Our university group studies hard impacts on small machines, and tests its ideas by fighting its own robots at public events. We need a radio-controlled beetleweight combat robot. It has to get under opponents, throw them into the air and keep driving when it is thrown itself.

It fights on flat steel or wooden floors, among debris, against machines as heavy as itself. If it lands on its back it must drive on, with its weapon clear of the floor. Between fights two people repair it on a small table, so the battery and the pieces that take the hits must come out with hand tools.

Event rules apply. The weapon must be locked by something visible whenever people handle the robot. One switch, reached from outside and away from the weapon, must cut all power, and a light must show that power is on. Loss of the radio signal must stop every motor.

Supply voltage and total motor rating are fixed, so that results compare with our earlier measurements.

We have a general university workshop for welding, turning, casting, sheet work, woodwork, milling and 3D printing, with the usual outside firms for cutting, grinding, moulding, heat treatment and stock parts.

| Target or limit | Value |
|---|---|
| Number | 1 a year |
| Mass, ready to fight | 1,500 g at most |
| Carrying case, inside | 320 × 250 × 120 mm |
| Supply | 11.4 V |
| Rated power of all motors | 560 W |
| Fight on one charge | 3 min |
| Driving speed | at least 2.5 m/s |
| Hit | throws 1.5 kg up 1 m |
| Weapon from rest to ready to strike | 2 s at most |
| Lowest edge it must get under | 2 mm above the floor |
| Hand force on any outer corner | 100 N |
| Landing force on one front corner of the running gear | 50 N |

# The design

**What a one-metre throw asks**

Lifting 1.5 kg by 1 m takes 15 J, and the opponent must leave at 4.4 m/s. A lifting arm with a 60 mm stroke has about 27 ms for that, so it needs 15 J / 0.027 s = 556 W, nearly the whole motor allowance. I therefore store the energy in a rotor. A horizontal bar stores it as well, but throws sideways. The weapon becomes a vertical spinner whose front edge moves upward.

The impulse is 1.5 × 4.4 = 6.6 N s. If contact lasts 3 ms, the force is 2.2 kN. This load sizes the shaft, bearings and uprights. It is a low figure: the rotor turns once in 3.5 ms, and a tooth is in contact for only part of a turn.

I use two 6 mm discs, with the belt between them and a bearing in each, so the hit passes straight into the bearings. The tooth sweeps a 48 mm radius about an axis 51 mm up, which leaves 3 mm to the floor. Each disc has one tooth. At 17,300 rpm and a closing speed of 3 m/s, the opponent advances 10 mm per turn; two teeth would halve that bite. The round body stands 5 mm off the axis to balance the tooth. The discs are laser-cut from 450 HB wear steel, which needs no hardening afterwards, and their bearing seats are bored.

**Keeping the hit out of the motor**

Rotor and motor could share a shaft, but a 2830 motor has a 4 mm one. If both discs strike together, each bearing takes 1.1 kN. With 12.5 mm from there to the middle of its support, the moment is 13.8 N m, or 2,200 MPa in 4 mm steel. A fixed 10 mm shaft of O1 tool steel with a 5 mm bore sees 150 MPa. Its M6 threads stop 4 mm short of the bearing middles. It also ties the uprights together.

The motor sits behind and drives by a 6 mm wide HTD belt. The belt meshes with a 36-tooth pulley at the motor but runs in a smooth groove on the hub, where it can slip on a hit. Pitch circles of 34.4 and 46.2 mm reduce 23,200 rpm, the motor's no-load speed at the 12.2 V of a well-charged pack, to 17,300. At 60 A the motor gives 0.30 N m, which is about 17.5 N at the belt. I tension each span to about 50 N; some 25 N of that goes to the belt's own whirling.

I estimate the rotor's inertia at 1.7 × 10⁻⁴ kg m², so it stores ½ × 1.7 × 10⁻⁴ × 1,812² = 280 J. Peak torque of 0.38 N m at the rotor, after some 5% of loss in the belt, brings it to speed in 0.8 s.

Both motor mounts slide 1.5 mm each way. Four M3 screws draw them toward the back panel, and two more clamp them to the base. Four aluminium spacers in the hub take the disc bolts, so steel clamps on metal, and the printed nylon hub is left to carry the belt and, with dowels, to line up the discs. The inner shaft spacer is faced last to the measured gap between the bearings, within 0.02 mm. Otherwise the shaft's clamp would load the balls.

**Four driven wheels from two motors**

The weapon motor is rated at 400 W, which leaves 80 W for each side. Four such gearmotors would break the power limit and add about 100 g. Instead, one gearmotor a side drives the front wheel, and a belt takes the rear one along. Pulleys of 24 and 36 teeth match tyres of 36 and 54 mm, so both run at the same surface speed.

A motor at its no-load 26,200 rpm through 16.4:1 gives 1,600 rpm, or 3.0 m/s. Its 0.03 N m becomes 0.36 N m at 73% efficiency. The tyres of one side slip at 7.4 N × 18 mm = 0.13 N m with a friction of 1, so they slip long before the motor stalls. The rear wheel turns on bushes on a 5 mm shoulder screw.

**Landing upside down**

Rear tyres of 36 mm would lie below the 44 mm back panel. At 54 mm they stand above it, and the inverted robot rests on them and on two ears above the weapon's shaft. Bare ears of 10 mm radius would leave the discs 0.7 mm off the floor. Caps with a 5.5 mm rim raise that to over 6 mm. Only the rear wheels then drive, and the teeth strike downward.

**Getting under**

A fixed wedge rides up with every bump of the chassis. Two hinged forks of 6 mm wear steel lie on the floor by their own weight, and swing 5° down and 20° up. Their tips are 0.8 mm high and lie 17 mm ahead of the discs' sweep. A wall met at 3 m/s may put 2.2 kN on each cheek of the fork's lug, which should shear at 3.6 kN. Both are estimates to be tested.

**Chassis and shell**

Walls are 10 mm HDPE on a 3 mm base. Aluminium of equal weight would be 3.5 mm thick, too thin for 4 mm screws in its edges. For one robot, routed plates with drilled edges need at most a drilling jig, and a broken upright can be cut again from sheet. At the shaft an upright sees 1,100 N / (10 × 8 mm) = 14 MPa. If the disc beside it takes the whole hit, its share is 2.2 kN × 55.5 / 68 = 1.8 kN, or 23 MPa, close to the plastic's yield of roughly 25 MPa.

The armour is a sloping 8 mm front and a 6 mm wheel guard in one. Its pockets, bosses and fork block have no common draw direction, so it is printed in nylon. So are the caps, covers, pulley, hub and wheel cores. The tyres are rubber, poured round their cores. Small round pieces are turned, and the top plates are 2 mm polycarbonate, bent warm.

**Power and wiring**

A fight needs about 1.6 Wh for ten spin-ups at 50% efficiency, 3.5 Wh to keep the rotor turning at 70 W, and 2.3 Wh for driving: 7.4 Wh. An 850 mAh pack at 11.4 V holds 9.7 Wh. The peak current is 60 + 2 × 12 = 84 A.

The pack stands in the left bay. Its plus lead passes the plug, a screw switch and a slow 60 A fuse before it crosses the weapon bay, so what crosses is fused. The main leads lie on the floor under the belt, tied down. A hole in the left top plate, near the rear, admits the key to the switch. The power light sits in the back panel, and the receiver has a failsafe.

A 4 mm steel pin through both ears and a hole in each disc locks the rotor, and leaves the tooth about 0.6 mm of play each way. Just outside the 33.5 mm disc body, a pin would only prevent a full turn, and the rotor could swing until a tooth met it. The hole lies 28 mm from the axis, clear of the belt, and a second one opposite keeps the disc in balance. That one sits in the tooth's root, where 2.2 kN bends the steel to about 190 MPa; even three times that at the hole's edge is half its yield of about 1,200 MPa. The pin enters at only two positions of the rotor, half a turn apart. After a fight the rotor must therefore stand still and the power be cut at the switch before a wooden stick, never a hand, turns the rotor until the pin goes in.

Without a brake the weapon would run down freely when the signal is lost. Its controller therefore brakes it at zero throttle, which the failsafe also commands. I set the brake to start at no more than 0.38 N m, the torque that the belt carries in a spin-up. It fades with the speed, with a time constant of 1.7 × 10⁻⁴ × 1,812 / 0.38 = 0.8 s, so after 4 s less than 1% of the speed is left.

**Building and repairing**

Rotor, shaft and uprights are joined at the bench and go onto the base as one group, then the rails. The weapon motor drops in with both mounts. Gearmotors, wheels, wiring and armour follow, and battery and top plates come last. A battery change takes three top plate screws, the strap and a plug. For a new weapon belt, the centre cover and the right top plate come off, the motor lifts out after six machine screws and its plug, its bearing mount slides off, and the shaft is drawn sideways. The locking pin comes out last, since it runs through both discs and holds the belt between them; by then no motor can turn the rotor.

**Check against the brief**

- Number: met; one robot needs only simple tooling, such as printed tyre moulds and drilling jigs.
- Mass: 1,487 g, plus 20 g of leads, less the 11 g pin, is 1,496 g. Sleeves, solder and slack in the leads can use up the last 4 g, so to be tested on the scales. A rotor and supports strengthened for the hit will go over the limit, so other pieces must give up what they add.
- Case: met, at 274 × 195 × 99 mm.
- Supply and power: met, at 11.4 V and 400 + 2 × 80 = 560 W.
- Three minutes: the estimate leaves 24% of the charge; to be tested, since it rests on assumed average currents.
- Speed: 3.0 m/s without load at 11.4 V; to be tested under load and late in a fight.
- Throw: missed; energy suffices, but a rotor stopped dead gives 1.7 × 10⁻⁴ × 1,812 / 0.048 = 6.4 N s, not 6.6, and at 11.4 V only 6.4 × 11.4 / 12.2 = 6.0 N s; without rebound the tooth also keeps 4.4 of its 81 m/s, so the discs need about a sixth more inertia, some 30 g of steel at a radius of 30 mm, at a cost in mass elsewhere. The contact time must be measured, and shaft, bearings and uprights sized again for it. The bite is to be tested. When one disc strikes alone, 2.2 kN exceeds the static rating of its bearing, about 1.3 kN, so larger bearings are needed.
- Spin-up: 0.8 s at constant torque. Torque falls near full speed, so to be tested.
- Low edge: met, 0.8 mm at the fork tips.
- Driving inverted: the discs clear the floor; grip on two driven wheels is to be tested.
- Driving on after being thrown: not shown; the load on the output shafts until the armour meets the floor must be worked out, then tried in falls from 1 m.
- Debris: not shown; the armour's front edge is only 1 mm up and the drive belts are open below, so a run over chips and screws must show whether they need a guard.
- Hand force of 100 N: to be tested.
- Landing of 50 N: the 4 mm output shaft sees 50 × 12.5 / 6.3 = 100 MPa, under half the 235 MPa at which even mild steel yields; the printed core is to be tested.
- Lock: met; the pin is visible and passes through both discs, so the tooth can move only about 0.6 mm each way.
- Switch and light: met; the one switch carries the whole supply, its hole lies 45 mm to the side of the discs, and the light is fed through it.
- Failsafe: met by the settings; on loss of signal every motor loses its power, and the weapon and its motor are braked to under 1% of their speed in 4 s. Whether the belt holds under the brake is to be tested.
- Repair with hand tools: met with a spare rotor; the pieces come out with them, but a new disc or bearing may need the inner spacer faced again on a lathe, so the repair kit for each event holds a spare rotor with its spacer already faced.

Some weak spots stay open. Each weapon bearing takes at least 1.1 kN when both discs strike together, close to its static rating. If one disc strikes alone, its bearing takes nearly all of the hit, which is at least 2.2 kN. Such hits use up bearings and uprights as drawn, so both must be made stronger before release. Nylon armour is stiff and may crack; it must be struck in a trial, and thickened where it does. The weapon can still cut during the seconds in which it is braked. With the belt off or the power cut it still runs down freely, so nobody may come near until it stands still. The pack has no protection board, so it relies on the fuse and the controllers' low-voltage cut-off.

The model that follows has neither the heavier rotor nor the parts sized for the true hit yet. Its release waits for both, all within 1,500 g.

design.py (build123d, millimetres) builds the pieces and their assembly, and ends with product, the parts list, where each made piece names the folder of its shop programs. Its other words: bodies: what moves as one, the first standing still; joins: how the copies of a body hold; joints: a tree, each at 0 in the pose drawn; stops: copies that meet at the end of a range; couples: gears, screws, belts and cables; rolls: how it runs on the floor; cables: drawn only; order: each copy with the way it comes from, and how far; show: about six seconds of the product at work; along: threaded on before the wire is fixed; yearly: how many are made in a year; spec: the ratings, loads, sizes and flows of such a product; drives: what moves each axis. Part 1 of 3:

FILE: design.py
"""A 1.5 kg combat robot with two spinning discs, two forks and four driven wheels.

+x points to the rear, -y to the robot's left. Pieces that stand along the robot are drawn in side view:
their X and Y are the robot's x and z, and their Z points outward. Left ones are drawn, right ones mirrored."""
from collections import namedtuple
from functools import cache
from math import asin, atan2, cos, degrees, pi, radians, sin, tan

from build123d import *


LEFT, RIGHT = -1, 1
SIDES = (LEFT, RIGHT)
BOTTOM = (Align.CENTER, Align.CENTER, Align.MIN)
Lobe = namedtuple("Lobe", "x y r")
Bore = namedtuple("Bore", "at along d depth sink tap tap_depth", defaults=(0, 0, 0))

# ---------------------------------------------------------------- chassis
BASE_Z, BASE_T = 3, 3
FLOOR = BASE_Z + BASE_T
WALL_T, MOUNT_T = 10, 8
UPRIGHT_Y, RAIL_Y = 30, 90                  # inner faces
UPRIGHT_OUT, RAIL_OUT = UPRIGHT_Y + WALL_T, RAIL_Y + WALL_T
UPRIGHT_MID, RAIL_MID = UPRIGHT_Y + WALL_T / 2, RAIL_Y + WALL_T / 2
BACK_X, DECK_Z = 44, 44                     # inner face and top of the back panel
REAR_X, BACK_MID = BACK_X + WALL_T, BACK_X + WALL_T / 2
BASE_FRONT, BASE_TAB_X, BASE_TAB_Y, BASE_THROAT, BASE_THROAT_R = -45.5, -61.5, 71, -18, 6
NOSE_X, NOSE_ANGLE, ARMOUR_T = -77, 50, 8   # the armour's face meets the floor at NOSE_X
BROW_Z, DECK_ANGLE, DECK_R, LID_T = 53, 17, 60, 2
SPINE_Z, SPINE_ANGLE = 46, 19               # sloping back of the uprights
CORNER_R, LEAD_IN, EDGE = 3, 0.4, 0.3
SOFT_PRESS = 0.1                            # interference of a hole in plastic

# ---------------------------------------------------------------- axes, as (x, z)
ROTOR = (-43, 51)
MOTOR = (27.4, 26)                          # 74.7 from the rotor, where a new HTD 276-3M belt is tight
FRONT_AXLE = (-24.5, 18)
REAR_AXLE = (60.3, 27)                      # 85.3 from the front axle, for an HTD 261-3M belt
FORK_PIVOT = (-56, 10.5)
LOCK = (-27.8, 74.5)                        # 28 from the rotor's axis, through the discs and clear of the belt
STANDOFF = (12.5, 22)

# ---------------------------------------------------------------- uprights, caps and rails
NOSE_R, EAR, EAR_R, NAPE_R = 19.5, (-20, 83), 10, 8
TOE_Z, TOE_SOLE = (1.5, 2.5), (-51, 2.5)    # the blunt tip of an upright's toe, and the end of its sole
CAP_RIM, CAP_NOSE_R, CAP_Y, CAP_T, CAP_PLAY = 5.5, 26, 33, 5, 0.3
CAP_TAIL, CAP_TAIL_DROP, CAP_HEEL, CAP_GAP = 25.5, 6.1, (3, 48.5), 0.8
CAP_SCREWS = [(-27.7, 66.5), (1, 56)]
RECESS_D, RECESS_DEPTH, CAP_RING_D, CAP_LOCK_D = 19, 2, 22, 5.5
UPRIGHT_WINDOWS = [[(-42, 15.5), (-13.5, 15.5), (-27, 37)], [(-20, 38.5), (-6, 20), (6, 27), (6, 38.5)]]
UPRIGHT_POCKET, UPRIGHT_POCKET_DEPTH = [(12, 19), (31, 19), (31, 37), (12, 43)], 6      # cut through on the right, for the weapon motor's leads and plug
WIRE_GATE = (-11, 11.5, 12)                 # from x, to x, top
CAP_POCKETS, CAP_POCKET_DEPTH = [[(-22, 61), (-5, 54.5), (-5, 62), (-11, 64), (-11, 73), (-22, 73)], [(-61, 48), (-56, 48), (-54, 60), (-35, 65), (-34, 75), (-27, 82), (-27, 89), (-61, 58)]], 2.5
RAIL_EAR_R = 21
RAIL_WINDOWS = [[(-19.5, 43.5), (-19.5, 34.5), (-2, 29.5), (7.5, 20), (7.5, 34.5)], [(18, 35), (18, 25), (28, 12), (43, 12), (43, 35)]]
EAR_SLOT_R, EAR_SLOT_W, EAR_SLOT_FROM, EAR_SLOT_TO = 12.5, 7.5, -25, 85
GEARMOTOR_SLOT = 23.6
BLOCK_H, BLOCK_SCREWS = 8, (4.5, 14.5)
BELT_RELIEF, BELT_RELIEF_DEPTH = (-20, 12), 5.5
BATTERY_RELIEF, BATTERY_RELIEF_DEPTH = (-62.5, -40.5), 1.5
BACK_POCKETS, BACK_POCKET_DEPTH = [(-86, -64, 17, 25), (-76, -66, 9, 25), (21.5, 29, 10, 40), (42, 55, 10, 28), (58, 86, 18, 31), (66, 76, 9, 31)], 6

# ---------------------------------------------------------------- top plates and centre cover
LID_FRONT, LID_Y, LID_NOTCH_Y, SWITCH_HOLE_D = 1.2, UPRIGHT_OUT + 0.5, RAIL_Y - 0.6, 5.5
HOOD_L, HOOD_TIP_Y, HOOD_SKIN = 38, 14, 2.5
HOOD_HOLLOW = [(-6, 27.5), (24, 27.5), (35, 13)]    # forward and to one side

# ---------------------------------------------------------------- chassis screws
PILOT, CLEAR, SINK = 3, 4.2, 8              # for 4 mm countersunk screws
SMALL_PILOT, SMALL_CLEAR, SMALL_SINK = 2.3, 3.2, 6
PILOT_DEPTH, SHORT_PILOT_DEPTH, NOSE_PILOT_DEPTH = 11, 9.6, 8.7
TOE_SCREWS, NOSE_SCREWS = (20, 32), (39, 64)        # up the nose
RAIL_BACK_Z, UPRIGHT_BACK_Z = (12, 37), (23, 38)
RAIL_BASE_X, UPRIGHT_BASE_X, BACK_BASE_Y = (-50, 14), (-28, 15.5), 61
LID_FRONT_SCREW, LID_RAIL_X, LID_BACK_Y, SPINE_SCREW = 16, 29.5, 60, 16

# ---------------------------------------------------------------- belt tension
# Both motor mounts slide on the base. Four M3 screws draw them toward the back panel, and two more clamp them in slots of the base.
TAKE_UP = 1.5                               # each way: forward to fit the belt, back to take up 3 of its length or 0.9 of wear
MOUNT_FRONT, MOUNT_REAR, MOUNT_BASE_X = 12, BACK_X - TAKE_UP, 16.5
STATOR_BACK_Z, STEADY_BACK_Z = (11, 39), (12, 32.5)
M3_CLEAR, M3_SINK, INSERT_D, INSERT_L = 3.4, 6.8, 4, 6

# ---------------------------------------------------------------- weapon
DISC_Y, DISC_T, DISC_R, TIP_R, TOOTH_ANGLE = 18.5, 6, 28.5, 48, 206
DISC_OFFSET = (3.5, 3.6)                    # the round body stands off the axis to balance the tooth
TOOTH_RAKE, THROAT_R, DISC_LEAD_IN = 20, 5, 0.3
TOOTH_BACK, TOOTH_ROOT_ANGLE = [(-31, -28.1), (-18, -29.5)], -80
BOLT_R, BOLT_COUNT, BOLT_CLEAR, BOLT_TURN = 15.7, 4, 6.2, TOOTH_ANGLE - 45
DOWEL_D, DOWEL_L, DOWEL_R = 3, 10, 17       # two in each end of the hub
DOWEL_HOLE, DOWEL_SEAT = DOWEL_D + 0.02, DOWEL_D - 0.05
BEARING_D, SHAFT_D, SHAFT_PLAY = 22, 10, 0.02       # 6900 bearings
SHAFT_HALF, SHAFT_THREAD, SHAFT_POINT = UPRIGHT_OUT - RECESS_DEPTH - 0.2, 12, 0.5       # the threads end 4 short of the middle of each bearing
BEARING_SEAT = BEARING_D - 0.02             # this press closes the outer ring, so the bearings have C3 clearance
HUB_D, HUB_BORE, GROOVE_D, GROOVE_W = 46, 19.6, 43, 7
HUB_HALF = DISC_Y - 0.15                    # short of the spacers, on which the discs are clamped
HUB_SPACER_D, HUB_SPACER_THREAD, HUB_SPACER_EDGE = 8.5, 12, 0.2     # 1.6 of nylon lies between them and the belt
HUB_SPACER_SEAT = HUB_SPACER_D - SOFT_PRESS
HUB_POCKET_D, HUB_POCKET_DEPTH = 8, 12      # two in each end, between the spacers
TUBE_D, TUBE_BORE = 12.5, 10.1
HUB_LAND_D, HUB_LAND_W = TUBE_D + 0.6, 2    # holds the inner spacer in line for the shaft
OUTER_SPACER_L = UPRIGHT_Y - DISC_Y - DISC_T
STATOR_MOUNT_Y, STEADY_Y, LEADS_X = 12, 21.5, 16.5
STATOR_MOUNT_MID, STEADY_MID = STATOR_MOUNT_Y + MOUNT_T / 2, -STEADY_Y - MOUNT_T / 2
MOTOR_CLIP_D, STATOR_CORNER_R, LEADS_NOTCH = 9, 10, (19, 10)        # to x, and width
STATOR_VENT_D, STATOR_VENT_R, MOUNT_VENT_D = 5, 9.5, 6
STEADY_HOLE_D, STEADY_TOP, PINCH_X, PINCH_L, SLIT_W = 10, 37, MOTOR[0] - 10, 20, 3
CAN_D, CAN_END, MOTOR_SHAFT_D = 27.6, 16.5, 4       # 2830 outrunner
MOTOR_BOLTS = [(8, 45), (9.5, 135), (8, 225), (9.5, 315)]       # radius and angle of the 16 x 19 M3 pattern
CAN_SCREW_R, CAN_VENT_R, CAN_VENT_D, CAN_VENT_COUNT, PULLEY_WALL = 5.5, 9.3, 5, 6, 2.4
PEG_D, PEG_BORE, PEG_L, SLEEVE_WINDOW, SLEEVE_WINDOW_Z = CAN_VENT_D - 0.3, 3, 1.5, (8, 9), 11.5
PULLEY_TEETH, PULLEY_W, PULLEY_FLANGE_D, PULLEY_FLANGE_T, PULLEY_SLEEVE_D = 36, 10, 38, 1.2, 31
PULLEY_BORE = CAN_D + 0.3
STEADY_BEARING_D, STEADY_BEARING_W = 13, 5  # 624 bearing
LOCK_D, LOCK_FROM, LOCK_L, LOCK_EDGE = 4, -69, 114, 0.5
LOCK_TIP_D, LOCK_TAPER, LOCK_HOLE_D, LOCK_DISC_D, LOCK_SINK = 1, 4, LOCK_D + 0.2, LOCK_D + 0.5, 5          # the pin's far end is pointed
GRIP_BORE, GRIP_CORD, GRIP_SEAT_D, GRIP_SEAT_DEPTH = 3.6, 2.4, 8, 3.2           # O-ring BS 4518 0036-24 and its groove

# ---------------------------------------------------------------- drive
BELT_PITCH, BELT_T, PITCH_LINE, BELT_TOOTH_R, BELT_TOOTH_H = 3, 1.2, 0.38, 0.85, 1.2       # HTD 3M
WEAPON_BELT_W, DRIVE_BELT_W = 6, 4
FRONT_TEETH, REAR_TEETH, GEAR_RATIO = 24, 36, 16.4
FLANGE_T, FLANGE_R, FLANGE_END_R, FLANGE_SCREWS, FLANGE_TURN = 2, 15.5, 6, 37, 22
GEARBOX_D, GEARBOX_FLATS, GEARBOX_L, GEARBOX_PCD, GEARBOX_BOSS = 22, 20, 17, 18, 10
OUTPUT_D, OUTPUT_FLAT, OUTPUT_END = 4, 1.5, 112
FLANGE_HOLE_D = GEARBOX_BOSS + 0.2
GEARBOX_BORE, PINION_D, PINION_L = 14.6, 4.8, 3.5
ADAPTER_D, ADAPTER_T, ADAPTER_BORE, DRIVE_BOLTS = 23, 3.5, 5, 12
ADAPTER_Y = RAIL_OUT - GEARBOX_L - ADAPTER_T
DRIVE_CAN_D, DRIVE_BASE_D, DRIVE_MOTOR_L, DRIVE_SHAFT_D = 23, 21, 13.5, 2       # 1806 outrunner
SPIGOT_D, SPIGOT_L, MOTOR_SEAT_D, MOTOR_SEAT_L = GEARBOX_BORE - 0.02, 1, DRIVE_BASE_D + 0.02, 1
ADAPTER_L = MOTOR_SEAT_L + ADAPTER_T + SPIGOT_L
BRASS_D, BRASS_BORE, BRASS_L = 4.5, DRIVE_SHAFT_D + 0.1, 4.6
HEX_AF, HEX_Y, HEX_L, HEX_COLLAR, GRUB_Y, HEX_THREAD = 12, 102.5, 17.5, 3, 109, 6.5
HEX_DRILLED = HEX_THREAD + 1.5
HEX_CORNER, HEX_COLLAR_D, HEX_END = HEX_AF / 2 / cos(radians(30)), 11.8, 1
WHEEL_Y, WHEEL_FLANGE_T, TEETH_W, TYRE_W, WHEEL_WALL = 103, 1, 4.5, 12, 2
TYRE_AT = WHEEL_FLANGE_T + TEETH_W
FRONT_D, REAR_D = 2 * FRONT_AXLE[1], 2 * REAR_AXLE[1]
FRONT_RIM_D, REAR_RIM_D, FRONT_HUB_D, REAR_HUB_D = 28, 45, 18, 12
RIB_COUNT, RIB, RIB_R, WEB_HOLE_D, WEB_HOLE_R = 6, (16, 1.5, 6), 13, 6, 10.3
KEY_COUNT, KEY_H, KEY_W = 8, 1, 5           # lugs that key a tyre to its core
AXLE_D, AXLE_L, AXLE_THREAD, AXLE_WASHER_T, BUSH_D, BUSH_L = 5, 20, 8, 1, 7, 5
AXLE_HEAD_Y = RAIL_OUT + AXLE_WASHER_T + AXLE_L
REAR_HUB_FROM, REAR_HUB_L, BUSH_SEAT = 102.4, 17.2, BUSH_D - 0.05       # 0.8 of end play
STANDOFF_D, STANDOFF_L = 8, 25
COVER_R, COVER_WALL, COVER_END, COVER_SCREW_X, COVER_SCREW_Y = 14.5, 1.2, 63.5, -7, (78, 85)
COVER_FOOT_R, COVER_FOOT_TOP, COVER_GATE, COVER_VENT_D, COVER_VENT_R = 4, 15, 6, 5.5, 8.5

# ---------------------------------------------------------------- armour and forks
ARMOUR_Y, ARMOUR_LEAN, SIDE_T = 137, 10, 6
ARMOUR_TOP, ARMOUR_WAIST, ARMOUR_TAIL_R, TONGUE_TOP = 77, (19, 44), 25, 38
CHIN_Y, CHIN_TOP_Z, CHIN_FOOT = (48, 108), 24, (-64, FLOOR)
ARMOUR_SOLE, ARMOUR_WAIST_R, CHIN_SPLAY = [(-64, 1), (-58, 2)], 6, (6, 19)
ARMOUR_POCKETS, ARMOUR_POCKET_DEPTH = [(34, 71, -86, -73), (34, 71, -70, -58), (30, 71, -119, -104)], 3.5        # up the nose and across
STANDOFF_BOSS_D, STANDOFF_HEAD_D, AXLE_BOSS_D, AXLE_HEAD_D, AXLE_KEY_D = 11, 8.5, 14, 9.3, 5
BOLT_POCKET = (51.5, 70, 15, 5)             # from and to up the nose, width, depth
FORK_BLOCK_Y, FORK_Y, FORK_T, FORK_PLAY, FORK_LIFT, FORK_DROP = (41, 66.5), 52, 6, 0.3, 20, 5
FORK_BLOCK_FRONT, FORK_BLOCK_REAR, FORK_BLOCK_TOP, FORK_HEAD_D, FORK_POINT = -62, BASE_FRONT - 0.5, 26, 8.2, 0.8
FORK_BOLT_L, FORK_NUT_Y, NUT_SLOT_W = 25, 47.5, 7.3
LUG_FRONT, LUG_R, WELL_R = -67, 4, 4
FORK_HEEL, FORK_RIDGE_R = (-49, 19.5), 7
FORK_TIP, FORK_KNEE, FORK_SHOULDER, FORK_EYE_R = -108, (-84.5, 17.5), (-60, 21), 6
FORK_SLOT, FORK_SLOT_W = [(-81.5, 9), (-66, 11)], 6
BOLT_WINDOW_END, BOLT_WINDOW_R, BOLT_WINDOW_X, BOLT_WINDOW_Z = 88, 4.6, -66, (11, 20)
FLUTE_COUNT, FLUTE_X, FLUTE_PITCH, FLUTE_W, FLUTE_Z, FLUTE_DEPTH = 4, -53, 13, 8, 18, 1.2
FLUTE_FIELD = [(-60, 10), (14, 10), (14, 16), (-24, 50), (-60, 50)]
SIDE_PANELS = [[(-19, 51), (8, 28.5), (18, 37.5)], [(22, 34), (20, 19), (52, 19)], [(25, 41), (50, 32), (67, 37), (50, 47)]]

# ---------------------------------------------------------------- electrics
BATTERY, BATTERY_Y, PAD_L, PAD_T, BUFFER_T = (53, 20, 29), -51.3, 30, 4, 6
BATTERY_REAR, BATTERY_Z, BATTERY_SWING = BACK_X + BATTERY_RELIEF_DEPTH, FLOOR + PAD_T, 11
BATTERY_FRONT, BATTERY_TOP = BATTERY_REAR - BATTERY[0], BATTERY_Z + BATTERY[2]
SHOE_Y, SHOE_X, SHOE_WALL, SHOE_SKIN, SHOE_TOE_X = (UPRIGHT_OUT + 0.1, 58), BATTERY_FRONT - BUFFER_T, 2, 1, -28
BUFFER = (BUFFER_T, 16, 28)
SHOE_LAP, SHOE_ROOF_Y, SHOE_TOP, SHOE_TAIL_X = 4, 49, BATTERY_TOP + 1.5, 8
SHOE_SCREW_X, SHOE_SCREW_Y, SHOE_BOSS_D, SHOE_BOSS_H, SHOE_RIB_T = -18.5, (44, 54), 7, 9, 1.6
STRAP_X, STRAP_W, TIE_W, TIE_T, TIE_SLOT_W = 27, 10, 2.5, 1, 3
SWITCH, SWITCH_Y, SWITCH_Z, TERMINAL_Y = (6.4, 12.7, 12.7), -70, 26.5, 3.5
SWITCH_X, SWITCH_SCREW_Z, SWITCH_SCREW_Y = BACK_X - SWITCH[0] / 2, 36, (SWITCH_Y - 4, SWITCH_Y + 4)
WEAPON_ESC, WEAPON_ESC_AT = (16, 30, 6), (9.5, 65)
DRIVE_ESC, LEFT_ESC_AT, RIGHT_ESC_AT = (11, 19, 4.5), (-7, 52), WEAPON_ESC_AT
RECEIVER, RECEIVER_AT = (11, 13, 3.5), (LEFT_ESC_AT[0], 49)
WEAPON_ESC_TOP, LEFT_ESC_TOP = FLOOR + WEAPON_ESC[2], FLOOR + DRIVE_ESC[2]
FUSE, FUSE_AT = (12, 24, 8), (29.5, -75)    # lies along x
LED_AT, LED_D, LED_L = (72, 24.5), 6, 11
MAIN_PLUG, MAIN_PLUG_AT, MAIN_POLES = (24, 15.6, 8.1), (19, -77.1, 30), 7.2         # XT60, mated
WEAPON_PLUG, WEAPON_PLUG_AT, WEAPON_POLES = (22, 20.4, 8.1), (22, 48, 30), 6        # MR60, mated, on edge
MOTOR_PLUG, SHEATH_L, MOTOR_PLUG_AT = (9.5, 11, 6), 6.5, (-24, 65, FRONT_AXLE[1] + COVER_R + 1)
MOTOR_PLUG_BAND = (2, 0.3)                  # the step at the end of an MR30 body: length, depth
BASE_SLOTS = [(32, 47, 18), (33, 58, 16), (33, 69, 16), (33, 80, 16), (30, -13, 22), (30, 3, 22)]
CAN_WINDOW, CAN_WINDOW_Y = (22, 15), 72     # clears and cools the can of a drive motor
MAIN_D, THIN_D, SERVO_D = 3, 1.4, 1.2       # thin-wall 14 and 22 AWG, and servo lead by its thickness
LOOM_X, LOOM_W, LOOM_TIE_Y = 3.6, 12, 10    # the leads that cross the centre bay
LEAD_TIE_X, LEAD_TIE_W, LEAD_TIE_Y = -35.5, 5, 60       # holds a drive motor's own leads off its can
BASE_SLOT_W = 6


# ================================================================ geometry helpers
def polar(r, angle, centre=(0, 0)):
    return centre[0] + r * cos(radians(angle)), centre[1] + r * sin(radians(angle))


def stepped(start, angle, run, rise):
    """The point run along a slope from start, and rise square to it."""
    return polar(rise, angle + 90, polar(run, angle, start))


def nose(up, depth=0):
    """A point up the armour's face, and depth behind it."""
    return stepped((NOSE_X, 0), NOSE_ANGLE, up, -depth)


def nose_at(z, depth=0):
    return NOSE_X + z / tan(radians(NOSE_ANGLE)) + depth / sin(radians(NOSE_ANGLE)), z


def deck(back, rise=0):
    """A point back from the brow along the sloping top of a rail."""
    return stepped(nose_at(BROW_Z, ARMOUR_T), -DECK_ANGLE, back, rise)


def spine(forward, rise=0):
    """A point forward from the back panel along the sloping back of an upright."""
    return stepped((BACK_X, SPINE_Z), -SPINE_ANGLE, -forward, rise)


def spine_at(x, rise=0):
    return x, SPINE_Z + (BACK_X - x) * tan(radians(SPINE_ANGLE)) + rise / cos(radians(SPINE_ANGLE))


def side_y(z):
    """Half the width over the armour at a height."""
    return ARMOUR_Y - z * tan(radians(ARMOUR_LEAN))


def pulley_d(teeth):
    return teeth * BELT_PITCH / pi - 2 * PITCH_LINE


DECK_RUN = (BROW_Z - DECK_Z) / sin(radians(DECK_ANGLE))
INTO_NOSE, INTO_DECK, INTO_SPINE = ((*polar(1, a - 90), 0) for a in (NOSE_ANGLE, -DECK_ANGLE, -SPINE_ANGLE))
DISC_BOLTS = [polar(BOLT_R, BOLT_TURN + k * 360 / BOLT_COUNT) for k in range(BOLT_COUNT)]
FLANGE_HOLES = [polar(way * FLANGE_SCREWS / 2, FLANGE_TURN, FRONT_AXLE) for way in (1, -1)]
TIE_BOLTS = [polar(GEARBOX_PCD / 2, 45 + 90 * k) for k in range(4)]
DOWELS = [polar(DOWEL_R, TOOTH_ANGLE + way * 90) for way in (1, -1)]
LOCK_HOLES = [(way * (LOCK[0] - ROTOR[0]), way * (LOCK[1] - ROTOR[1])) for way in (1, -1)]      # the second one keeps the disc in balance
CAN_SCREWS = [polar(CAN_SCREW_R, 30 + 120 * k) for k in range(3)]
CAN_VENTS = [polar(CAN_VENT_R, 360 / CAN_VENT_COUNT * k) for k in range(CAN_VENT_COUNT)]
STATOR_VENT_ANGLES = (-90, 0, 90)           # the leads leave at the front


def tangent(a, ra, b, rb):
    """The ends of the line that touches two circles, which lie on its left."""
    a, b = Vector(a), Vector(b)
    out = (b - a).normalized().rotate(Axis.Z, degrees(asin((ra - rb) / (b - a).length)) - 90)
    return a + out * ra, b + out * rb


def outline(*nodes, r=0):
    """A sketch, anticlockwise through corners (x, y), rounded corners (x, y, radius) and round Lobes."""
    reach = [n.r if isinstance(n, Lobe) else 0 for n in nodes]
    runs = [tangent(nodes[k - 1][:2], reach[k - 1], n[:2], reach[k]) for k, n in enumerate(nodes)]
    with BuildSketch(mode=Mode.PRIVATE) as sketch:
        with BuildLine():
            for k, (start, end) in enumerate(runs):
                Line(start, end)
                if reach[k]:
                    TangentArc(end, runs[(k + 1) % len(nodes)][0], tangent=(end - start).normalized())
        make_face()
        for n in nodes:
            radius = n[2] if len(n) > 2 else r
            if radius and not isinstance(n, Lobe):
                fillet(sketch.vertices().sort_by_distance(Vector(n[:2]))[0], radius)
    face = sketch.sketch.faces()[0]
    return Sketch([face if face.normal_at().Z > 0 else -face])


def box_outline(x0, x1, y0, y1, r=0):
    return outline((x0, y0), (x1, y0), (x1, y1), (x0, y1), r=r)


def slab(sketch, z0, z1, mode=Mode.ADD):
    """Extrudes a sketch from z0 to z1 into the piece being built."""
    extrude(Pos(0, 0, z0) * sketch, z1 - z0, dir=(0, 0, 1), mode=mode)


def rod(d, z0, z1, at=((0, 0),), mode=Mode.ADD):
    with Locations(*[(*p, z0) for p in at]):
        Cylinder(d / 2, z1 - z0, align=BOTTOM, mode=mode)


def bore(d, z0, z1, at=((0, 0),)):
    rod(d, z0, z1, at, Mode.SUBTRACT)


def lead_in(d, z, way, at=((0, 0),), size=LEAD_IN):
    """Chamfers the mouth of a bore at z, which opens toward way (1 or -1)."""
    with Locations(*[Location((*p, z), (90 + 90 * way, 0, 0)) for p in at]):
        Cone(d / 2 + size, d / 2 - 0.2, size + 0.2, align=BOTTOM, mode=Mode.SUBTRACT)


def turned(profile, mode=Mode.ADD):
    """Revolves a profile of (radius, z) about Z."""
    extent = Face(Wire.make_polygon([(r, 0, z) for r, z in profile]))
    revolve(extent, Axis.Z, mode=mode)


def drill(bores):
    """Cuts drilled holes, with their points, countersinks and threads."""
    for b in bores:
        with Locations(Plane(b.at, z_dir=b.along).location):
            Cylinder(b.d / 2, b.depth, align=BOTTOM, mode=Mode.SUBTRACT)
            with Locations((0, 0, b.depth)):
                Cone(b.d / 2, 0, 0.3 * b.d, align=BOTTOM, mode=Mode.SUBTRACT)
            if b.sink:
                Cone(b.sink / 2, 0, b.sink / 2, align=BOTTOM, mode=Mode.SUBTRACT)
            if b.tap:
                Cylinder(b.tap / 2, b.tap_depth, align=BOTTOM, mode=Mode.SUBTRACT)


def other_hand(piece, plane=Plane.XY):
    with BuildPart() as p:
        add(mirror(piece, plane, mode=Mode.PRIVATE))
    return p.part


def gate(x0, x1, top):
    """A notch for wires in the lower edge of a plate."""
    return [(x0, FLOOR), (x0, top, CORNER_R), (x1, top, CORNER_R), (x1, FLOOR)]


# ================================================================ chassis
def tie_slots():
    """Centre, length and direction of the slots for the battery strap and the cable ties."""
    strap = [((STRAP_X, BATTERY_Y + s * (BATTERY[1] + TIE_T) / 2), STRAP_W + 3, 0) for s in SIDES]
    fuse = [((FUSE_AT[0], FUSE_AT[1] + s * (FUSE[0] + TIE_T) / 2), TIE_W + 1.5, 0) for s in SIDES]
    held = ((LEFT_ESC_AT[0], RECEIVER_AT[1], DRIVE_ESC[0]), (*RIGHT_ESC_AT, WEAPON_ESC[0]), *[(LOOM_X, s * LOOM_TIE_Y, LOOM_W) for s in SIDES],
            *[(LEAD_TIE_X, s * LEAD_TIE_Y, LEAD_TIE_W) for s in SIDES])
    return strap + fuse + [((x + s * (w + TIE_T) / 2, y), TIE_W + 1.5, 90) for x, y, w in held for s in SIDES]


BASE_SCREWS = ([(x, s * RAIL_MID) for x in RAIL_BASE_X for s in SIDES] + [(x, s * UPRIGHT_MID) for x in UPRIGHT_BASE_X for s in SIDES]
               + [(BACK_MID, s * BACK_BASE_Y) for s in SIDES])
CLAMP_SCREWS = [(MOUNT_BASE_X, y) for y in (STATOR_MOUNT_MID, STEADY_MID)]
COVER_SCREWS = [(COVER_SCREW_X, s * y) for y in COVER_SCREW_Y for s in SIDES]
SHOE_SCREWS = [(SHOE_SCREW_X, -y) for y in SHOE_SCREW_Y]
BASE_BORES = ([Bore((x, y, 0), (0, 0, 1), CLEAR, BASE_T, SINK) for x, y in BASE_SCREWS]
              + [Bore((x, y, 0), (0, 0, 1), SMALL_CLEAR, BASE_T, SMALL_SINK) for x, y in COVER_SCREWS + SHOE_SCREWS])


def base_outline():
    half = [(REAR_X, RAIL_OUT), (BASE_TAB_X, RAIL_OUT, 2), (BASE_TAB_X, BASE_TAB_Y, CORNER_R), (BASE_FRONT, BASE_TAB_Y, CORNER_R),
            (BASE_FRONT, UPRIGHT_Y), (BASE_THROAT, UPRIGHT_Y, BASE_THROAT_R)]
    return outline(*half, *[(x, -y, *r) for x, y, *r in reversed(half)])


def can_windows():
    x, half_x, half_y = FRONT_AXLE[0], CAN_WINDOW[0] / 2, CAN_WINDOW[1] / 2
    return [box_outline(x - half_x, x + half_x, s * CAN_WINDOW_Y - half_y, s * CAN_WINDOW_Y + half_y, CORNER_R) for s in SIDES]


@cache
def make_base():
    with BuildPart() as p:
        slab(base_outline(), 0, BASE_T)
        with BuildSketch():
            for x, y, length in BASE_SLOTS:         # lightening slots
                with Locations((x, y)):
                    SlotOverall(length, BASE_SLOT_W)
            for centre, length, turn in tie_slots():
                with Locations(centre):
                    SlotOverall(length, TIE_SLOT_W, rotation=turn)
            add(can_windows())
            with Locations(*CLAMP_SCREWS):
                SlotCenterToCenter(2 * TAKE_UP, M3_CLEAR)
        extrude(amount=BASE_T, mode=Mode.SUBTRACT)
        for x, y in CLAMP_SCREWS:                   # the slots are countersunk
            chamfer([e for e in p.edges().group_by(Axis.Z)[0] if (e.center() - Vector(x, y)).length < M3_SINK / 2], (M3_SINK - M3_CLEAR) / 2)
        drill(BASE_BORES)
    return p.part


def upright_outline():
    throat = (ROTOR[0] - NOSE_X) * cos(radians(NOSE_ANGLE)) + ROTOR[1] * sin(radians(NOSE_ANGLE)) - NOSE_R - 0.5
    toe = nose_at(TOE_Z[1], ARMOUR_T)
    return outline((toe[0], TOE_Z[0]), TOE_SOLE, (BASE_FRONT - 0.5, FLOOR, CORNER_R), *gate(*WIRE_GATE),
                   (BACK_X, FLOOR), spine(0), (*spine_at(EAR[0] + EAR_R), NAPE_R), Lobe(*EAR, EAR_R), Lobe(*ROTOR, NOSE_R),
                   (*nose(throat, ARMOUR_T), CORNER_R), toe)


MID = WALL_T / 2
UPRIGHT_FACE_BORES = [Bore((*at, WALL_T), (0, 0, -1), PILOT, WALL_T) for at in CAP_SCREWS]
UPRIGHT_EDGE_BORES = ([Bore((*nose(up, ARMOUR_T), MID), INTO_NOSE, PILOT, NOSE_PILOT_DEPTH) for up in TOE_SCREWS]
                      + [Bore((BACK_X, z, MID), (-1, 0, 0), PILOT, PILOT_DEPTH) for z in UPRIGHT_BACK_Z]
                      + [Bore((x, FLOOR, MID), (0, 1, 0), PILOT, SHORT_PILOT_DEPTH) for x in UPRIGHT_BASE_X]
                      + [Bore((*spine(SPINE_SCREW), MID), INTO_SPINE, PILOT, SHORT_PILOT_DEPTH)]
                      + [Bore((*deck(back, -BLOCK_H / 2), 0), (0, 0, 1), CLEAR, WALL_T, 9) for back in BLOCK_SCREWS]
                      + [Bore((*LOCK, 0), (0, 0, 1), LOCK_HOLE_D, WALL_T, LOCK_SINK)])


@cache
def upright():
    with BuildPart() as p:
        slab(upright_outline(), 0, WALL_T)
        for window in UPRIGHT_WINDOWS:
            slab(outline(*window, r=CORNER_R), 0, WALL_T, Mode.SUBTRACT)
        slab(outline(*UPRIGHT_POCKET, r=CORNER_R), WALL_T - UPRIGHT_POCKET_DEPTH, WALL_T, Mode.SUBTRACT)
        bore(SHAFT_D, 0, WALL_T, [ROTOR])
        bore(RECESS_D, WALL_T - RECESS_DEPTH, WALL_T, [ROTOR])
        lead_in(SHAFT_D, WALL_T - RECESS_DEPTH, 1, [ROTOR])
        drill(UPRIGHT_FACE_BORES + UPRIGHT_EDGE_BORES)
    return p.part


def make_upright_left():
    """An O-ring under the ear cap, squeezed 15%, grips the locking pin with about 10 N"""
    with BuildPart() as p:
        add(upright())
        bore(GRIP_SEAT_D, WALL_T - GRIP_SEAT_DEPTH, WALL_T, [LOCK])
    return p.part


def make_upright_right():
    with BuildPart() as p:
        add(upright())
        slab(outline(*UPRIGHT_POCKET, r=CORNER_R), 0, WALL_T, Mode.SUBTRACT)
    return other_hand(p.part)


def rail_outline():
    toe, (x, z) = nose_at(FLOOR + 1, ARMOUR_T), FRONT_AXLE
    waist = polar(RAIL_EAR_R, 180 - degrees(asin((DECK_Z - REAR_AXLE[1]) / RAIL_EAR_R)), REAR_AXLE)
    with BuildSketch(mode=Mode.PRIVATE) as s:
        add(outline((toe[0], FLOOR), (REAR_AXLE[0], FLOOR), (REAR_AXLE[0], DECK_Z), (*deck(DECK_RUN), DECK_R), deck(0), toe))
        with Locations(REAR_AXLE):
            Circle(RAIL_EAR_R)
        fillet(s.vertices().sort_by_distance(Vector(waist))[0], CORNER_R)
        with Locations((x, z - GEARMOTOR_SLOT / 2)):        # open below, for the gearmotor
            SlotCenterToCenter(GEARMOTOR_SLOT, GEARMOTOR_SLOT, rotation=90, mode=Mode.SUBTRACT)
    return s.sketch


def ear_slot():
    with BuildSketch(mode=Mode.PRIVATE) as s:
        with BuildLine(mode=Mode.PRIVATE):
            arc = CenterArc(REAR_AXLE, EAR_SLOT_R, EAR_SLOT_FROM, EAR_SLOT_TO - EAR_SLOT_FROM)
        SlotArc(arc, EAR_SLOT_W)
    return s.sketch


RAIL_FACE_BORES = ([Bore((BACK_MID, z, WALL_T), (0, 0, -1), CLEAR, WALL_T, SINK) for z in RAIL_BACK_Z]
                   + [Bore((*STANDOFF, WALL_T), (0, 0, -1), CLEAR, WALL_T), Bore((*REAR_AXLE, WALL_T), (0, 0, -1), AXLE_D, WALL_T)]
                   + [Bore((*at, WALL_T), (0, 0, -1), SMALL_PILOT, WALL_T) for at in FLANGE_HOLES])
RAIL_EDGE_BORES = ([Bore((*nose(up, ARMOUR_T), MID), INTO_NOSE, PILOT, NOSE_PILOT_DEPTH) for up in NOSE_SCREWS]
                   + [Bore((x, FLOOR, MID), (0, 1, 0), PILOT, SHORT_PILOT_DEPTH) for x in RAIL_BASE_X]
                   + [Bore((*deck(LID_FRONT_SCREW), MID), INTO_DECK, PILOT, PILOT_DEPTH), Bore((LID_RAIL_X, DECK_Z, MID), (0, -1, 0), PILOT, PILOT_DEPTH)])


@cache
def make_rail_left():
    with BuildPart() as p:
        slab(rail_outline(), 0, WALL_T)
        for window in [outline(*w, r=CORNER_R) for w in RAIL_WINDOWS] + [ear_slot()]:
            slab(window, 0, WALL_T, Mode.SUBTRACT)
        drill(RAIL_FACE_BORES + RAIL_EDGE_BORES)
    return p.part


def make_rail_right():
    return other_hand(make_rail_left())


# The back panel is drawn from behind: its X and Y are the robot's y and z, and its inner face is Z = 0.
BACK_SCREWS = [(s * UPRIGHT_MID, z) for z in UPRIGHT_BACK_Z for s in SIDES]
DRAW_SCREWS = [(STATOR_MOUNT_MID, z) for z in STATOR_BACK_Z] + [(STEADY_MID, z) for z in STEADY_BACK_Z]
BACK_FACE_BORES = [Bore((y, SWITCH_SCREW_Z, 0), (0, 0, 1), 1.7, 7.5) for y in SWITCH_SCREW_Y]
BACK_JIG_BORES = ([Bore((*at, WALL_T), (0, 0, -1), CLEAR, WALL_T, SINK) for at in BACK_SCREWS] + [Bore((*LED_AT, WALL_T), (0, 0, -1), LED_D + 0.2, WALL_T)]
                  + [Bore((*at, WALL_T), (0, 0, -1), M3_CLEAR, WALL_T, M3_SINK) for at in DRAW_SCREWS]
                  + [Bore((s * RAIL_Y, z, MID), (-s, 0, 0), PILOT, PILOT_DEPTH) for z in RAIL_BACK_Z for s in SIDES]
                  + [Bore((s * BACK_BASE_Y, FLOOR, MID), (0, 1, 0), PILOT, SHORT_PILOT_DEPTH) for s in SIDES]
                  + [Bore((s * LID_BACK_Y, DECK_Z, MID), (0, -1, 0), PILOT, PILOT_DEPTH) for s in SIDES])


@cache
def make_back_panel():
    with BuildPart() as p:
        slab(box_outline(-RAIL_Y, RAIL_Y, FLOOR, DECK_Z), 0, WALL_T)
        slab(box_outline(*BELT_RELIEF, FLOOR, DECK_Z), 0, BELT_RELIEF_DEPTH, Mode.SUBTRACT)
        slab(box_outline(*BATTERY_RELIEF, FLOOR, DECK_Z), 0, BATTERY_RELIEF_DEPTH, Mode.SUBTRACT)
        for pocket in BACK_POCKETS:
            slab(box_outline(*pocket, r=CORNER_R), 0, BACK_POCKET_DEPTH, Mode.SUBTRACT)
        drill(BACK_FACE_BORES + BACK_JIG_BORES)
    return p.part


def insert_bores(heights):
    """For the brass inserts of a motor mount's two draw screws and its clamp screw."""
    return ([Bore((MOUNT_REAR, z, MOUNT_T / 2), (-1, 0, 0), INSERT_D, INSERT_L + 0.5) for z in heights]
            + [Bore((MOUNT_BASE_X, FLOOR, MOUNT_T / 2), (0, 1, 0), INSERT_D, INSERT_L + 0.5)])


STATOR_FACE_BORES = [Bore((*polar(r, a, MOTOR), MOUNT_T), (0, 0, -1), SMALL_CLEAR, MOUNT_T) for r, a in MOTOR_BOLTS]
MOUNT_VENTS = [polar(STATOR_VENT_R, a, MOTOR) for a in STATOR_VENT_ANGLES]
PINCH_BORES = [Bore((PINCH_X, STEADY_TOP, MOUNT_T / 2), (0, -1, 0), SMALL_CLEAR, STEADY_TOP - MOTOR[1], SMALL_SINK),
               Bore((PINCH_X, STEADY_TOP, MOUNT_T / 2), (0, -1, 0), SMALL_PILOT, PINCH_L)]


def stator_mount_outline():
    end, (low, high) = LEADS_NOTCH[0], (MOTOR[1] + way * LEADS_NOTCH[1] / 2 for way in (-1, 1))
    return outline((MOUNT_FRONT, FLOOR), (MOUNT_REAR, FLOOR), (MOUNT_REAR, DECK_Z), (MOUNT_FRONT, DECK_Z, STATOR_CORNER_R),
                   (MOUNT_FRONT, high, 1), (end, high, CORNER_R), (end, low, CORNER_R), (MOUNT_FRONT, low, 1))


def steady_outline():
    return outline((MOUNT_FRONT, FLOOR), (MOUNT_REAR, FLOOR), (MOUNT_REAR, STEADY_TOP), (MOUNT_FRONT, STEADY_TOP, 2))


@cache
def make_stator_mount():
    """Three holes let air into the weapon motor's base, and its leads lie in the notch"""
    with BuildPart() as p:
        slab(stator_mount_outline(), 0, MOUNT_T)
        bore(MOTOR_CLIP_D, 0, MOUNT_T, [MOTOR])
        bore(MOUNT_VENT_D, 0, MOUNT_T, MOUNT_VENTS)
        drill(STATOR_FACE_BORES + insert_bores(STATOR_BACK_Z))
    return p.part


@cache
def make_bearing_mount():
    """Steadies the free end of the weapon motor's shaft. A screw across the slit pinches the bearing, and the more as the plastic warms;
    with it slack, the mount slides off and frees the belt"""
    with BuildPart() as p:
        slab(steady_outline(), 0, MOUNT_T)
        bore(STEADY_HOLE_D, 0, MOUNT_T, [MOTOR])
        bore(STEADY_BEARING_D, 0, STEADY_BEARING_W, [MOTOR])
        lead_in(STEADY_BEARING_D, 0, -1, [MOTOR])
        slab(box_outline(MOUNT_FRONT, MOTOR[0], MOTOR[1] - SLIT_W / 2, MOTOR[1] + SLIT_W / 2), 0, MOUNT_T, Mode.SUBTRACT)
        drill(insert_bores(STEADY_BACK_Z) + PINCH_BORES)
    return p.part


BLOCK_BORES = [Bore((back, 0, 0), (0, 0, 1), 3.3, WALL_T + 3, 0, 4, WALL_T + 1.5) for back in BLOCK_SCREWS]


def block_outline():
    return outline((0, BLOCK_H / 2), (0, -BLOCK_H / 2), Lobe(BLOCK_SCREWS[-1], 0, BLOCK_H / 2))


@cache
def make_nut_block():
    """The inner front corner of a top plate rests on it. The end toward the battery is round"""
    with BuildPart() as p:
        slab(block_outline(), 0, WALL_T)
        drill(BLOCK_BORES)
    return p.part


# ================================================================ covers
LID_BORES = [Bore((*deck(LID_FRONT_SCREW, LID_T), RAIL_MID), INTO_DECK, CLEAR, LID_T, SINK),
             Bore((LID_RAIL_X, DECK_Z + LID_T, RAIL_MID), (0, -1, 0), CLEAR, LID_T, SINK),
             Bore((BACK_MID, DECK_Z + LID_T, LID_BACK_Y), (0, -1, 0), CLEAR, LID_T, SINK)]


@cache
def top_plate():
    valley = deck(DECK_RUN)
    upper = (valley[0] + LID_T * tan(radians(DECK_ANGLE / 2)), DECK_Z + LID_T)
    with BuildPart() as p:
        slab(outline(deck(LID_FRONT), (*valley, DECK_R), (REAR_X, DECK_Z), (REAR_X, DECK_Z + LID_T), (*upper, DECK_R - LID_T), deck(LID_FRONT, LID_T)), LID_Y, RAIL_OUT)
        fillet(p.faces().sort_by(Axis.Z)[-1].edges().sort_by(Axis.X)[0], CORNER_R)
        slab(box_outline(BACK_X, REAR_X, DECK_Z, BROW_Z), LID_NOTCH_Y, RAIL_OUT, Mode.SUBTRACT)     # for the rail's ear
        drill(LID_BORES)
    return p.part


def make_top_plate_left():
    with BuildPart() as p:
        add(top_plate())
        drill([Bore((SWITCH_X, DECK_Z + LID_T, -SWITCH_Y), (0, -1, 0), SWITCH_HOLE_D, LID_T)])
    return p.part


def make_top_plate_right():
    return other_hand(top_plate())


@cache
def make_centre_cover():
    front, shoulder = HOOD_L, CAP_TAIL - 0.3
    slope = Plane((*spine(0), 0), x_dir=(*polar(-1, -SPINE_ANGLE), 0), z_dir=[-v for v in INTO_SPINE])
    with BuildPart() as p:
        slab(outline(spine(front), spine_at(BACK_X + 0.3), (BACK_X + 0.3, DECK_Z), (REAR_X, DECK_Z), spine_at(REAR_X, CAP_RIM), spine(front, CAP_RIM)), -UPRIGHT_OUT, UPRIGHT_OUT)
        with BuildSketch(slope):
            with Locations((front / 2 + shoulder / 2, 0)):
                Rectangle(front - shoulder, 2 * UPRIGHT_OUT)
            add(outline((shoulder, -UPRIGHT_Y), (front, -HOOD_TIP_Y), (front, HOOD_TIP_Y), (shoulder, UPRIGHT_Y)), mode=Mode.SUBTRACT)
        extrude(amount=CAP_RIM, mode=Mode.SUBTRACT)
        with BuildSketch(slope):
            add(outline(*[(x, -y) for x, y in HOOD_HOLLOW], *reversed(HOOD_HOLLOW), r=CORNER_R))
        extrude(amount=CAP_RIM - HOOD_SKIN, both=True, mode=Mode.SUBTRACT)      # open through the foot on the back panel
        drill([Bore((*spine(SPINE_SCREW, CAP_RIM), s * UPRIGHT_MID), INTO_SPINE, CLEAR, CAP_RIM, SINK) for s in SIDES])
    return p.part


@cache
def make_ear_cap_left():
    """Wraps the ear of an upright, and is what the robot rides on upside down."""
    out = UPRIGHT_OUT + CAP_T
    with BuildPart() as p:
        with BuildSketch(Plane.XY.offset(CAP_Y)):
            add(outline(CAP_HEEL, spine(CAP_TAIL, -CAP_TAIL_DROP), spine(CAP_TAIL, CAP_RIM), (*spine_at(EAR[0] + EAR_R + CAP_RIM, CAP_RIM), CORNER_R),
                        Lobe(*EAR, EAR_R + CAP_RIM), Lobe(*ROTOR, CAP_NOSE_R), (ROTOR[0], 20)))
            add(outline(nose(0, -CAP_GAP), (CAP_HEEL[0], 0), CAP_HEEL, nose(ARMOUR_TOP + 1, -CAP_GAP)), mode=Mode.SUBTRACT)
            with Locations(ROTOR):
                Circle(CAP_RING_D / 2)
        extrude(amount=out - CAP_Y)
        seat = outline((BACK_X, FLOOR), spine(0, CAP_PLAY), (*spine_at(EAR[0] + EAR_R + CAP_PLAY, CAP_PLAY), NAPE_R),
                       Lobe(*EAR, EAR_R + CAP_PLAY), Lobe(*ROTOR, NOSE_R + CAP_PLAY), nose(40, ARMOUR_T))
        slab(seat, CAP_Y, UPRIGHT_OUT, Mode.SUBTRACT)
        for pocket in CAP_POCKETS:
            slab(outline(*pocket, r=1.5), UPRIGHT_OUT, UPRIGHT_OUT + CAP_POCKET_DEPTH, Mode.SUBTRACT)
        bore(RECESS_D, CAP_Y, out, [ROTOR])
        bore(CAP_LOCK_D, CAP_Y, out, [LOCK])
        drill([Bore((*at, out), (0, 0, -1), CLEAR, CAP_T, SINK) for at in CAP_SCREWS])
    return p.part


def make_ear_cap_right():
    return other_hand(make_ear_cap_left())


@cache
def make_motor_cover_left():
    """An arch that keeps wires off the spinning can of a drive motor."""
    (x, z), foot, inner = FRONT_AXLE, COVER_SCREW_X + COVER_FOOT_R, COVER_R - COVER_WALL
    arch = lambda r: outline((x - r, FLOOR), (x + r, FLOOR), Lobe(x, z, r))
    with BuildPart() as p:
        slab(arch(COVER_R), COVER_END, RAIL_Y - 0.2)
        fillet(p.faces().sort_by(Axis.Z)[0].edges().sort_by(Axis.Y)[1:], 1.2)
        slab(outline((x, FLOOR), (foot, FLOOR), (foot, COVER_FOOT_TOP, 2), (x, COVER_FOOT_TOP)), COVER_SCREW_Y[0] - COVER_FOOT_R, RAIL_Y - 0.2)
        slab(arch(inner), COVER_END + COVER_WALL, RAIL_Y, Mode.SUBTRACT)
        slab(box_outline(x - inner, x - inner + COVER_GATE, FLOOR, FLOOR + COVER_GATE), COVER_END, RAIL_Y, Mode.SUBTRACT)     # for the motor's leads
        bore(COVER_VENT_D, COVER_END, COVER_END + COVER_WALL, [FRONT_AXLE] + [polar(COVER_VENT_R, 60 * k, FRONT_AXLE) for k in range(-1, 4)])
        drill([Bore((COVER_SCREW_X, FLOOR, y), (0, 1, 0), SMALL_PILOT, 10) for y in COVER_SCREW_Y])
    return p.part


def make_motor_cover_right():
    return other_hand(make_motor_cover_left())

def make_battery_shoe():
    """Holds the nose of the pack: a wall ahead of it, a ledge under it, a roof below the nut block, and a side that shuts the upright's window"""
    (inner, outer), front, lap = SHOE_Y, SHOE_X - SHOE_WALL, BATTERY_FRONT + SHOE_LAP
    with BuildPart() as p:
        slab(outline((front, FLOOR), (lap, FLOOR), (lap, BATTERY_Z, 1), (SHOE_X, BATTERY_Z), (SHOE_X, SHOE_TOP), (front, SHOE_TOP)), inner, outer)
        slab(box_outline(front, lap, SHOE_TOP - 1.2, SHOE_TOP), inner, SHOE_ROOF_Y)
        slab(outline((front, BATTERY_Z), (SHOE_TAIL_X, BATTERY_Z, 2), (SHOE_TAIL_X, SHOE_TOP, 2), (front, SHOE_TOP)), inner, inner + SHOE_SKIN)
        for y in SHOE_SCREW_Y:
            slab(outline((SHOE_TOE_X, FLOOR), (front, FLOOR), (front, BATTERY_TOP), (SHOE_TOE_X, FLOOR + 2)), y - SHOE_RIB_T / 2, y + SHOE_RIB_T / 2)
            with Locations(Plane((SHOE_SCREW_X, FLOOR, y), z_dir=(0, 1, 0)).location):
                Cylinder(SHOE_BOSS_D / 2, SHOE_BOSS_H, align=BOTTOM)
        drill([Bore((SHOE_SCREW_X, FLOOR, y), (0, 1, 0), SMALL_PILOT, SHOE_BOSS_H - 1.5) for y in SHOE_SCREW_Y])
    return p.part


# ================================================================ armour and forks
STANDOFF_SEAT = round(side_y(STANDOFF[1]) - 0.8, 1)


def fork_room():
    """The slot for a fork. Its roof is a ridge, against which the fork's back lies when it is fully up or fully down."""
    pivot = Vector(FORK_PIVOT)
    knee, shoulder, heel, low_shoulder, low_heel = (pivot + (Vector(at) - pivot).rotate(Axis.Z, -lift) for at, lift in (
        (FORK_KNEE, FORK_LIFT), (FORK_SHOULDER, FORK_LIFT), (FORK_HEEL, FORK_LIFT), (FORK_SHOULDER, -FORK_DROP), (FORK_HEEL, -FORK_DROP)))
    ridge = Axis(shoulder, heel - shoulder).intersect(Axis(low_shoulder, low_heel - low_shoulder))
    end = low_heel + (low_heel - low_shoulder) / 2
    return outline((knee.X, 0), (end.X, 0), (end.X, end.Y), (ridge.X, ridge.Y, FORK_RIDGE_R), (shoulder.X, shoulder.Y), (knee.X, knee.Y))


@cache
def make_armour_left():
    """Sloping front and wheel guard in one."""
    side = Plane((0, 0, ARMOUR_Y), x_dir=(1, 0, 0), z_dir=(0, *polar(1, 90 - ARMOUR_LEAN)))
    face = Plane((NOSE_X, 0, 0), x_dir=(*polar(1, NOSE_ANGLE), 0), z_dir=[-v for v in INTO_NOSE])       # X up the nose, Y inward
    chin_top = nose_at(CHIN_TOP_Z)
    chin_angle = degrees(atan2(chin_top[1] - CHIN_FOOT[1], chin_top[0] - CHIN_FOOT[0]))
    chin = Plane((*CHIN_FOOT, 0), x_dir=(0, 0, 1), z_dir=(*polar(1, chin_angle), 0))                    # X outward, Y into the nose
    with BuildPart() as p:
        slab(outline(nose_at(ARMOUR_SOLE[0][1]), *ARMOUR_SOLE, Lobe(*REAR_AXLE, ARMOUR_TAIL_R), (*ARMOUR_WAIST, ARMOUR_WAIST_R), nose(ARMOUR_TOP)), UPRIGHT_Y, ARMOUR_Y)
        split(bisect_by=side, keep=Keep.BOTTOM)
        fillet(p.edges().sort_by_distance((*nose(40), side_y(nose(40)[1])))[0], CORNER_R)
        with BuildPart(mode=Mode.SUBTRACT) as well:         # the room for chassis and wheels
            slab(outline(nose_at(-1, ARMOUR_T), (100, -1), (100, 70), nose_at(70, ARMOUR_T)), UPRIGHT_Y, ARMOUR_Y)
            split(bisect_by=side.offset(-SIDE_T), keep=Keep.BOTTOM)
            fillet(well.edges().sort_by_distance((*nose(40, ARMOUR_T), ARMOUR_Y))[0], WELL_R)
        slab(outline(nose(TONGUE_TOP, -1), nose(TONGUE_TOP, 9), nose(90, 9), nose(90, -1)), UPRIGHT_Y, UPRIGHT_OUT + 0.3, Mode.SUBTRACT)

        # the chin is cut back between two prongs, and blends into the fork's lug
        with BuildSketch(chin.offset(-12)):
            add(outline((CHIN_Y[0] - CHIN_SPLAY[0], -14), (CHIN_Y[0], -14), (CHIN_Y[0], 0)))
            add(outline((FORK_BLOCK_Y[1], -14), (CHIN_Y[1] + CHIN_SPLAY[1], -14), (CHIN_Y[1], 0, LUG_R), (FORK_BLOCK_Y[1], 0, CORNER_R)))
        extrude(amount=34, mode=Mode.SUBTRACT)
        slab(box_outline(NOSE_X, BASE_FRONT, 0, FLOOR), *CHIN_Y, Mode.SUBTRACT)

        # the lug and the block in which the fork swings; each cheek shears at 3.6 kN, and a wall met at 3 m/s puts 2.2 kN on each
        slab(box_outline(NOSE_X, FORK_BLOCK_FRONT, 0, CHIN_TOP_Z), CHIN_Y[0], FORK_BLOCK_Y[1], Mode.SUBTRACT)
        slab(outline((LUG_FRONT, BASE_Z, LUG_R), (FORK_BLOCK_REAR, BASE_Z), chin_top, (*nose_at((LUG_FRONT - NOSE_X) * tan(radians(NOSE_ANGLE))), LUG_R)), CHIN_Y[0], FORK_BLOCK_Y[1])
        slab(outline((FORK_BLOCK_FRONT, BASE_Z), (FORK_BLOCK_REAR, BASE_Z), (FORK_BLOCK_REAR, FORK_BLOCK_TOP),
                     nose_at(FORK_BLOCK_TOP, ARMOUR_T / 2), nose_at(FLOOR, ARMOUR_T - 1)), *FORK_BLOCK_Y)
        slab(fork_room(), FORK_Y - FORK_PLAY, FORK_Y + FORK_T + FORK_PLAY, Mode.SUBTRACT)
        bore(CLEAR, *FORK_BLOCK_Y, [FORK_PIVOT])

        # the bolt goes in by a groove and is turned through the window; its nut slides up a slot, which holds it against turning
        slab(outline((BOLT_WINDOW_X, BOLT_WINDOW_Z[0]), Lobe(*FORK_PIVOT, BOLT_WINDOW_R), (BOLT_WINDOW_X, BOLT_WINDOW_Z[1])), FORK_BLOCK_Y[1], BOLT_WINDOW_END, Mode.SUBTRACT)
        bore(FORK_HEAD_D, BOLT_WINDOW_END, FORK_BLOCK_Y[1] + FORK_BOLT_L + 3.5, [FORK_PIVOT])
        roof = [polar(NUT_SLOT_W / 2 / cos(radians(30)), angle, FORK_PIVOT) for angle in (30, 90, 150)]
        slab(outline((roof[0][0], BASE_Z), *roof, (roof[-1][0], BASE_Z)), FORK_BLOCK_Y[0], FORK_NUT_Y, Mode.SUBTRACT)

        # pocket for the key at the shaft bolt
        start, end, width, depth = BOLT_POCKET
        slab(outline(nose(start, -1), nose(start, depth), nose(end, depth), nose(end, -1)), UPRIGHT_OUT, UPRIGHT_OUT + width, Mode.SUBTRACT)

        # lightening pockets behind the face
        with BuildSketch(face.offset(-ARMOUR_T)):
            for pocket in ARMOUR_POCKETS:
                add(box_outline(*pocket, r=2))
        extrude(amount=ARMOUR_POCKET_DEPTH, mode=Mode.SUBTRACT)

        # flutes and sunk panels of the side
        with BuildSketch(side):
            for k in range(FLUTE_COUNT):
                a, b = (FLUTE_X + k * FLUTE_PITCH, FLUTE_Z), (FLUTE_X + k * FLUTE_PITCH + FLUTE_W, FLUTE_Z)
                add(outline(a, b, polar(50, NOSE_ANGLE, b), polar(50, NOSE_ANGLE, a)))
            add(outline(*FLUTE_FIELD), mode=Mode.INTERSECT)
            for panel in SIDE_PANELS:
                add(outline(*panel))
        extrude(amount=-FLUTE_DEPTH, mode=Mode.SUBTRACT)

        # bosses on the standoff and round the head of the rear axle
        rod(STANDOFF_BOSS_D, RAIL_OUT + STANDOFF_L, STANDOFF_SEAT, [STANDOFF])
        bore(STANDOFF_HEAD_D, STANDOFF_SEAT, ARMOUR_Y, [STANDOFF])
        bore(CLEAR, RAIL_OUT, ARMOUR_Y, [STANDOFF])
        rod(AXLE_BOSS_D, AXLE_HEAD_Y + 2, side_y(REAR_AXLE[1]) - 3, [REAR_AXLE])
        bore(AXLE_HEAD_D, AXLE_HEAD_Y, AXLE_HEAD_Y + 4.5, [REAR_AXLE])
        bore(AXLE_KEY_D, AXLE_HEAD_Y, ARMOUR_Y, [REAR_AXLE])
        drill([Bore((*nose(up), y), INTO_NOSE, CLEAR, ARMOUR_T, SINK) for y, ups in ((UPRIGHT_MID, TOE_SCREWS), (RAIL_MID, NOSE_SCREWS)) for up in ups])
    return p.part


def make_armour_right():
    return other_hand(make_armour_left())


FORK_BORE = Bore((*FORK_PIVOT, FORK_T), (0, 0, -1), CLEAR, FORK_T)


def fork_outline():
    return outline((FORK_TIP, 0), Lobe(*FORK_PIVOT, FORK_EYE_R), FORK_HEEL, FORK_SHOULDER, FORK_KNEE, (FORK_TIP, FORK_POINT))


def fork_slot():
    return outline(*[Lobe(*at, FORK_SLOT_W / 2) for at in FORK_SLOT])


@cache
def make_fork():
    with BuildPart() as p:
        slab(fork_outline(), 0, FORK_T)
        slab(fork_slot(), 0, FORK_T, Mode.SUBTRACT)
        drill([FORK_BORE])
    return p.part
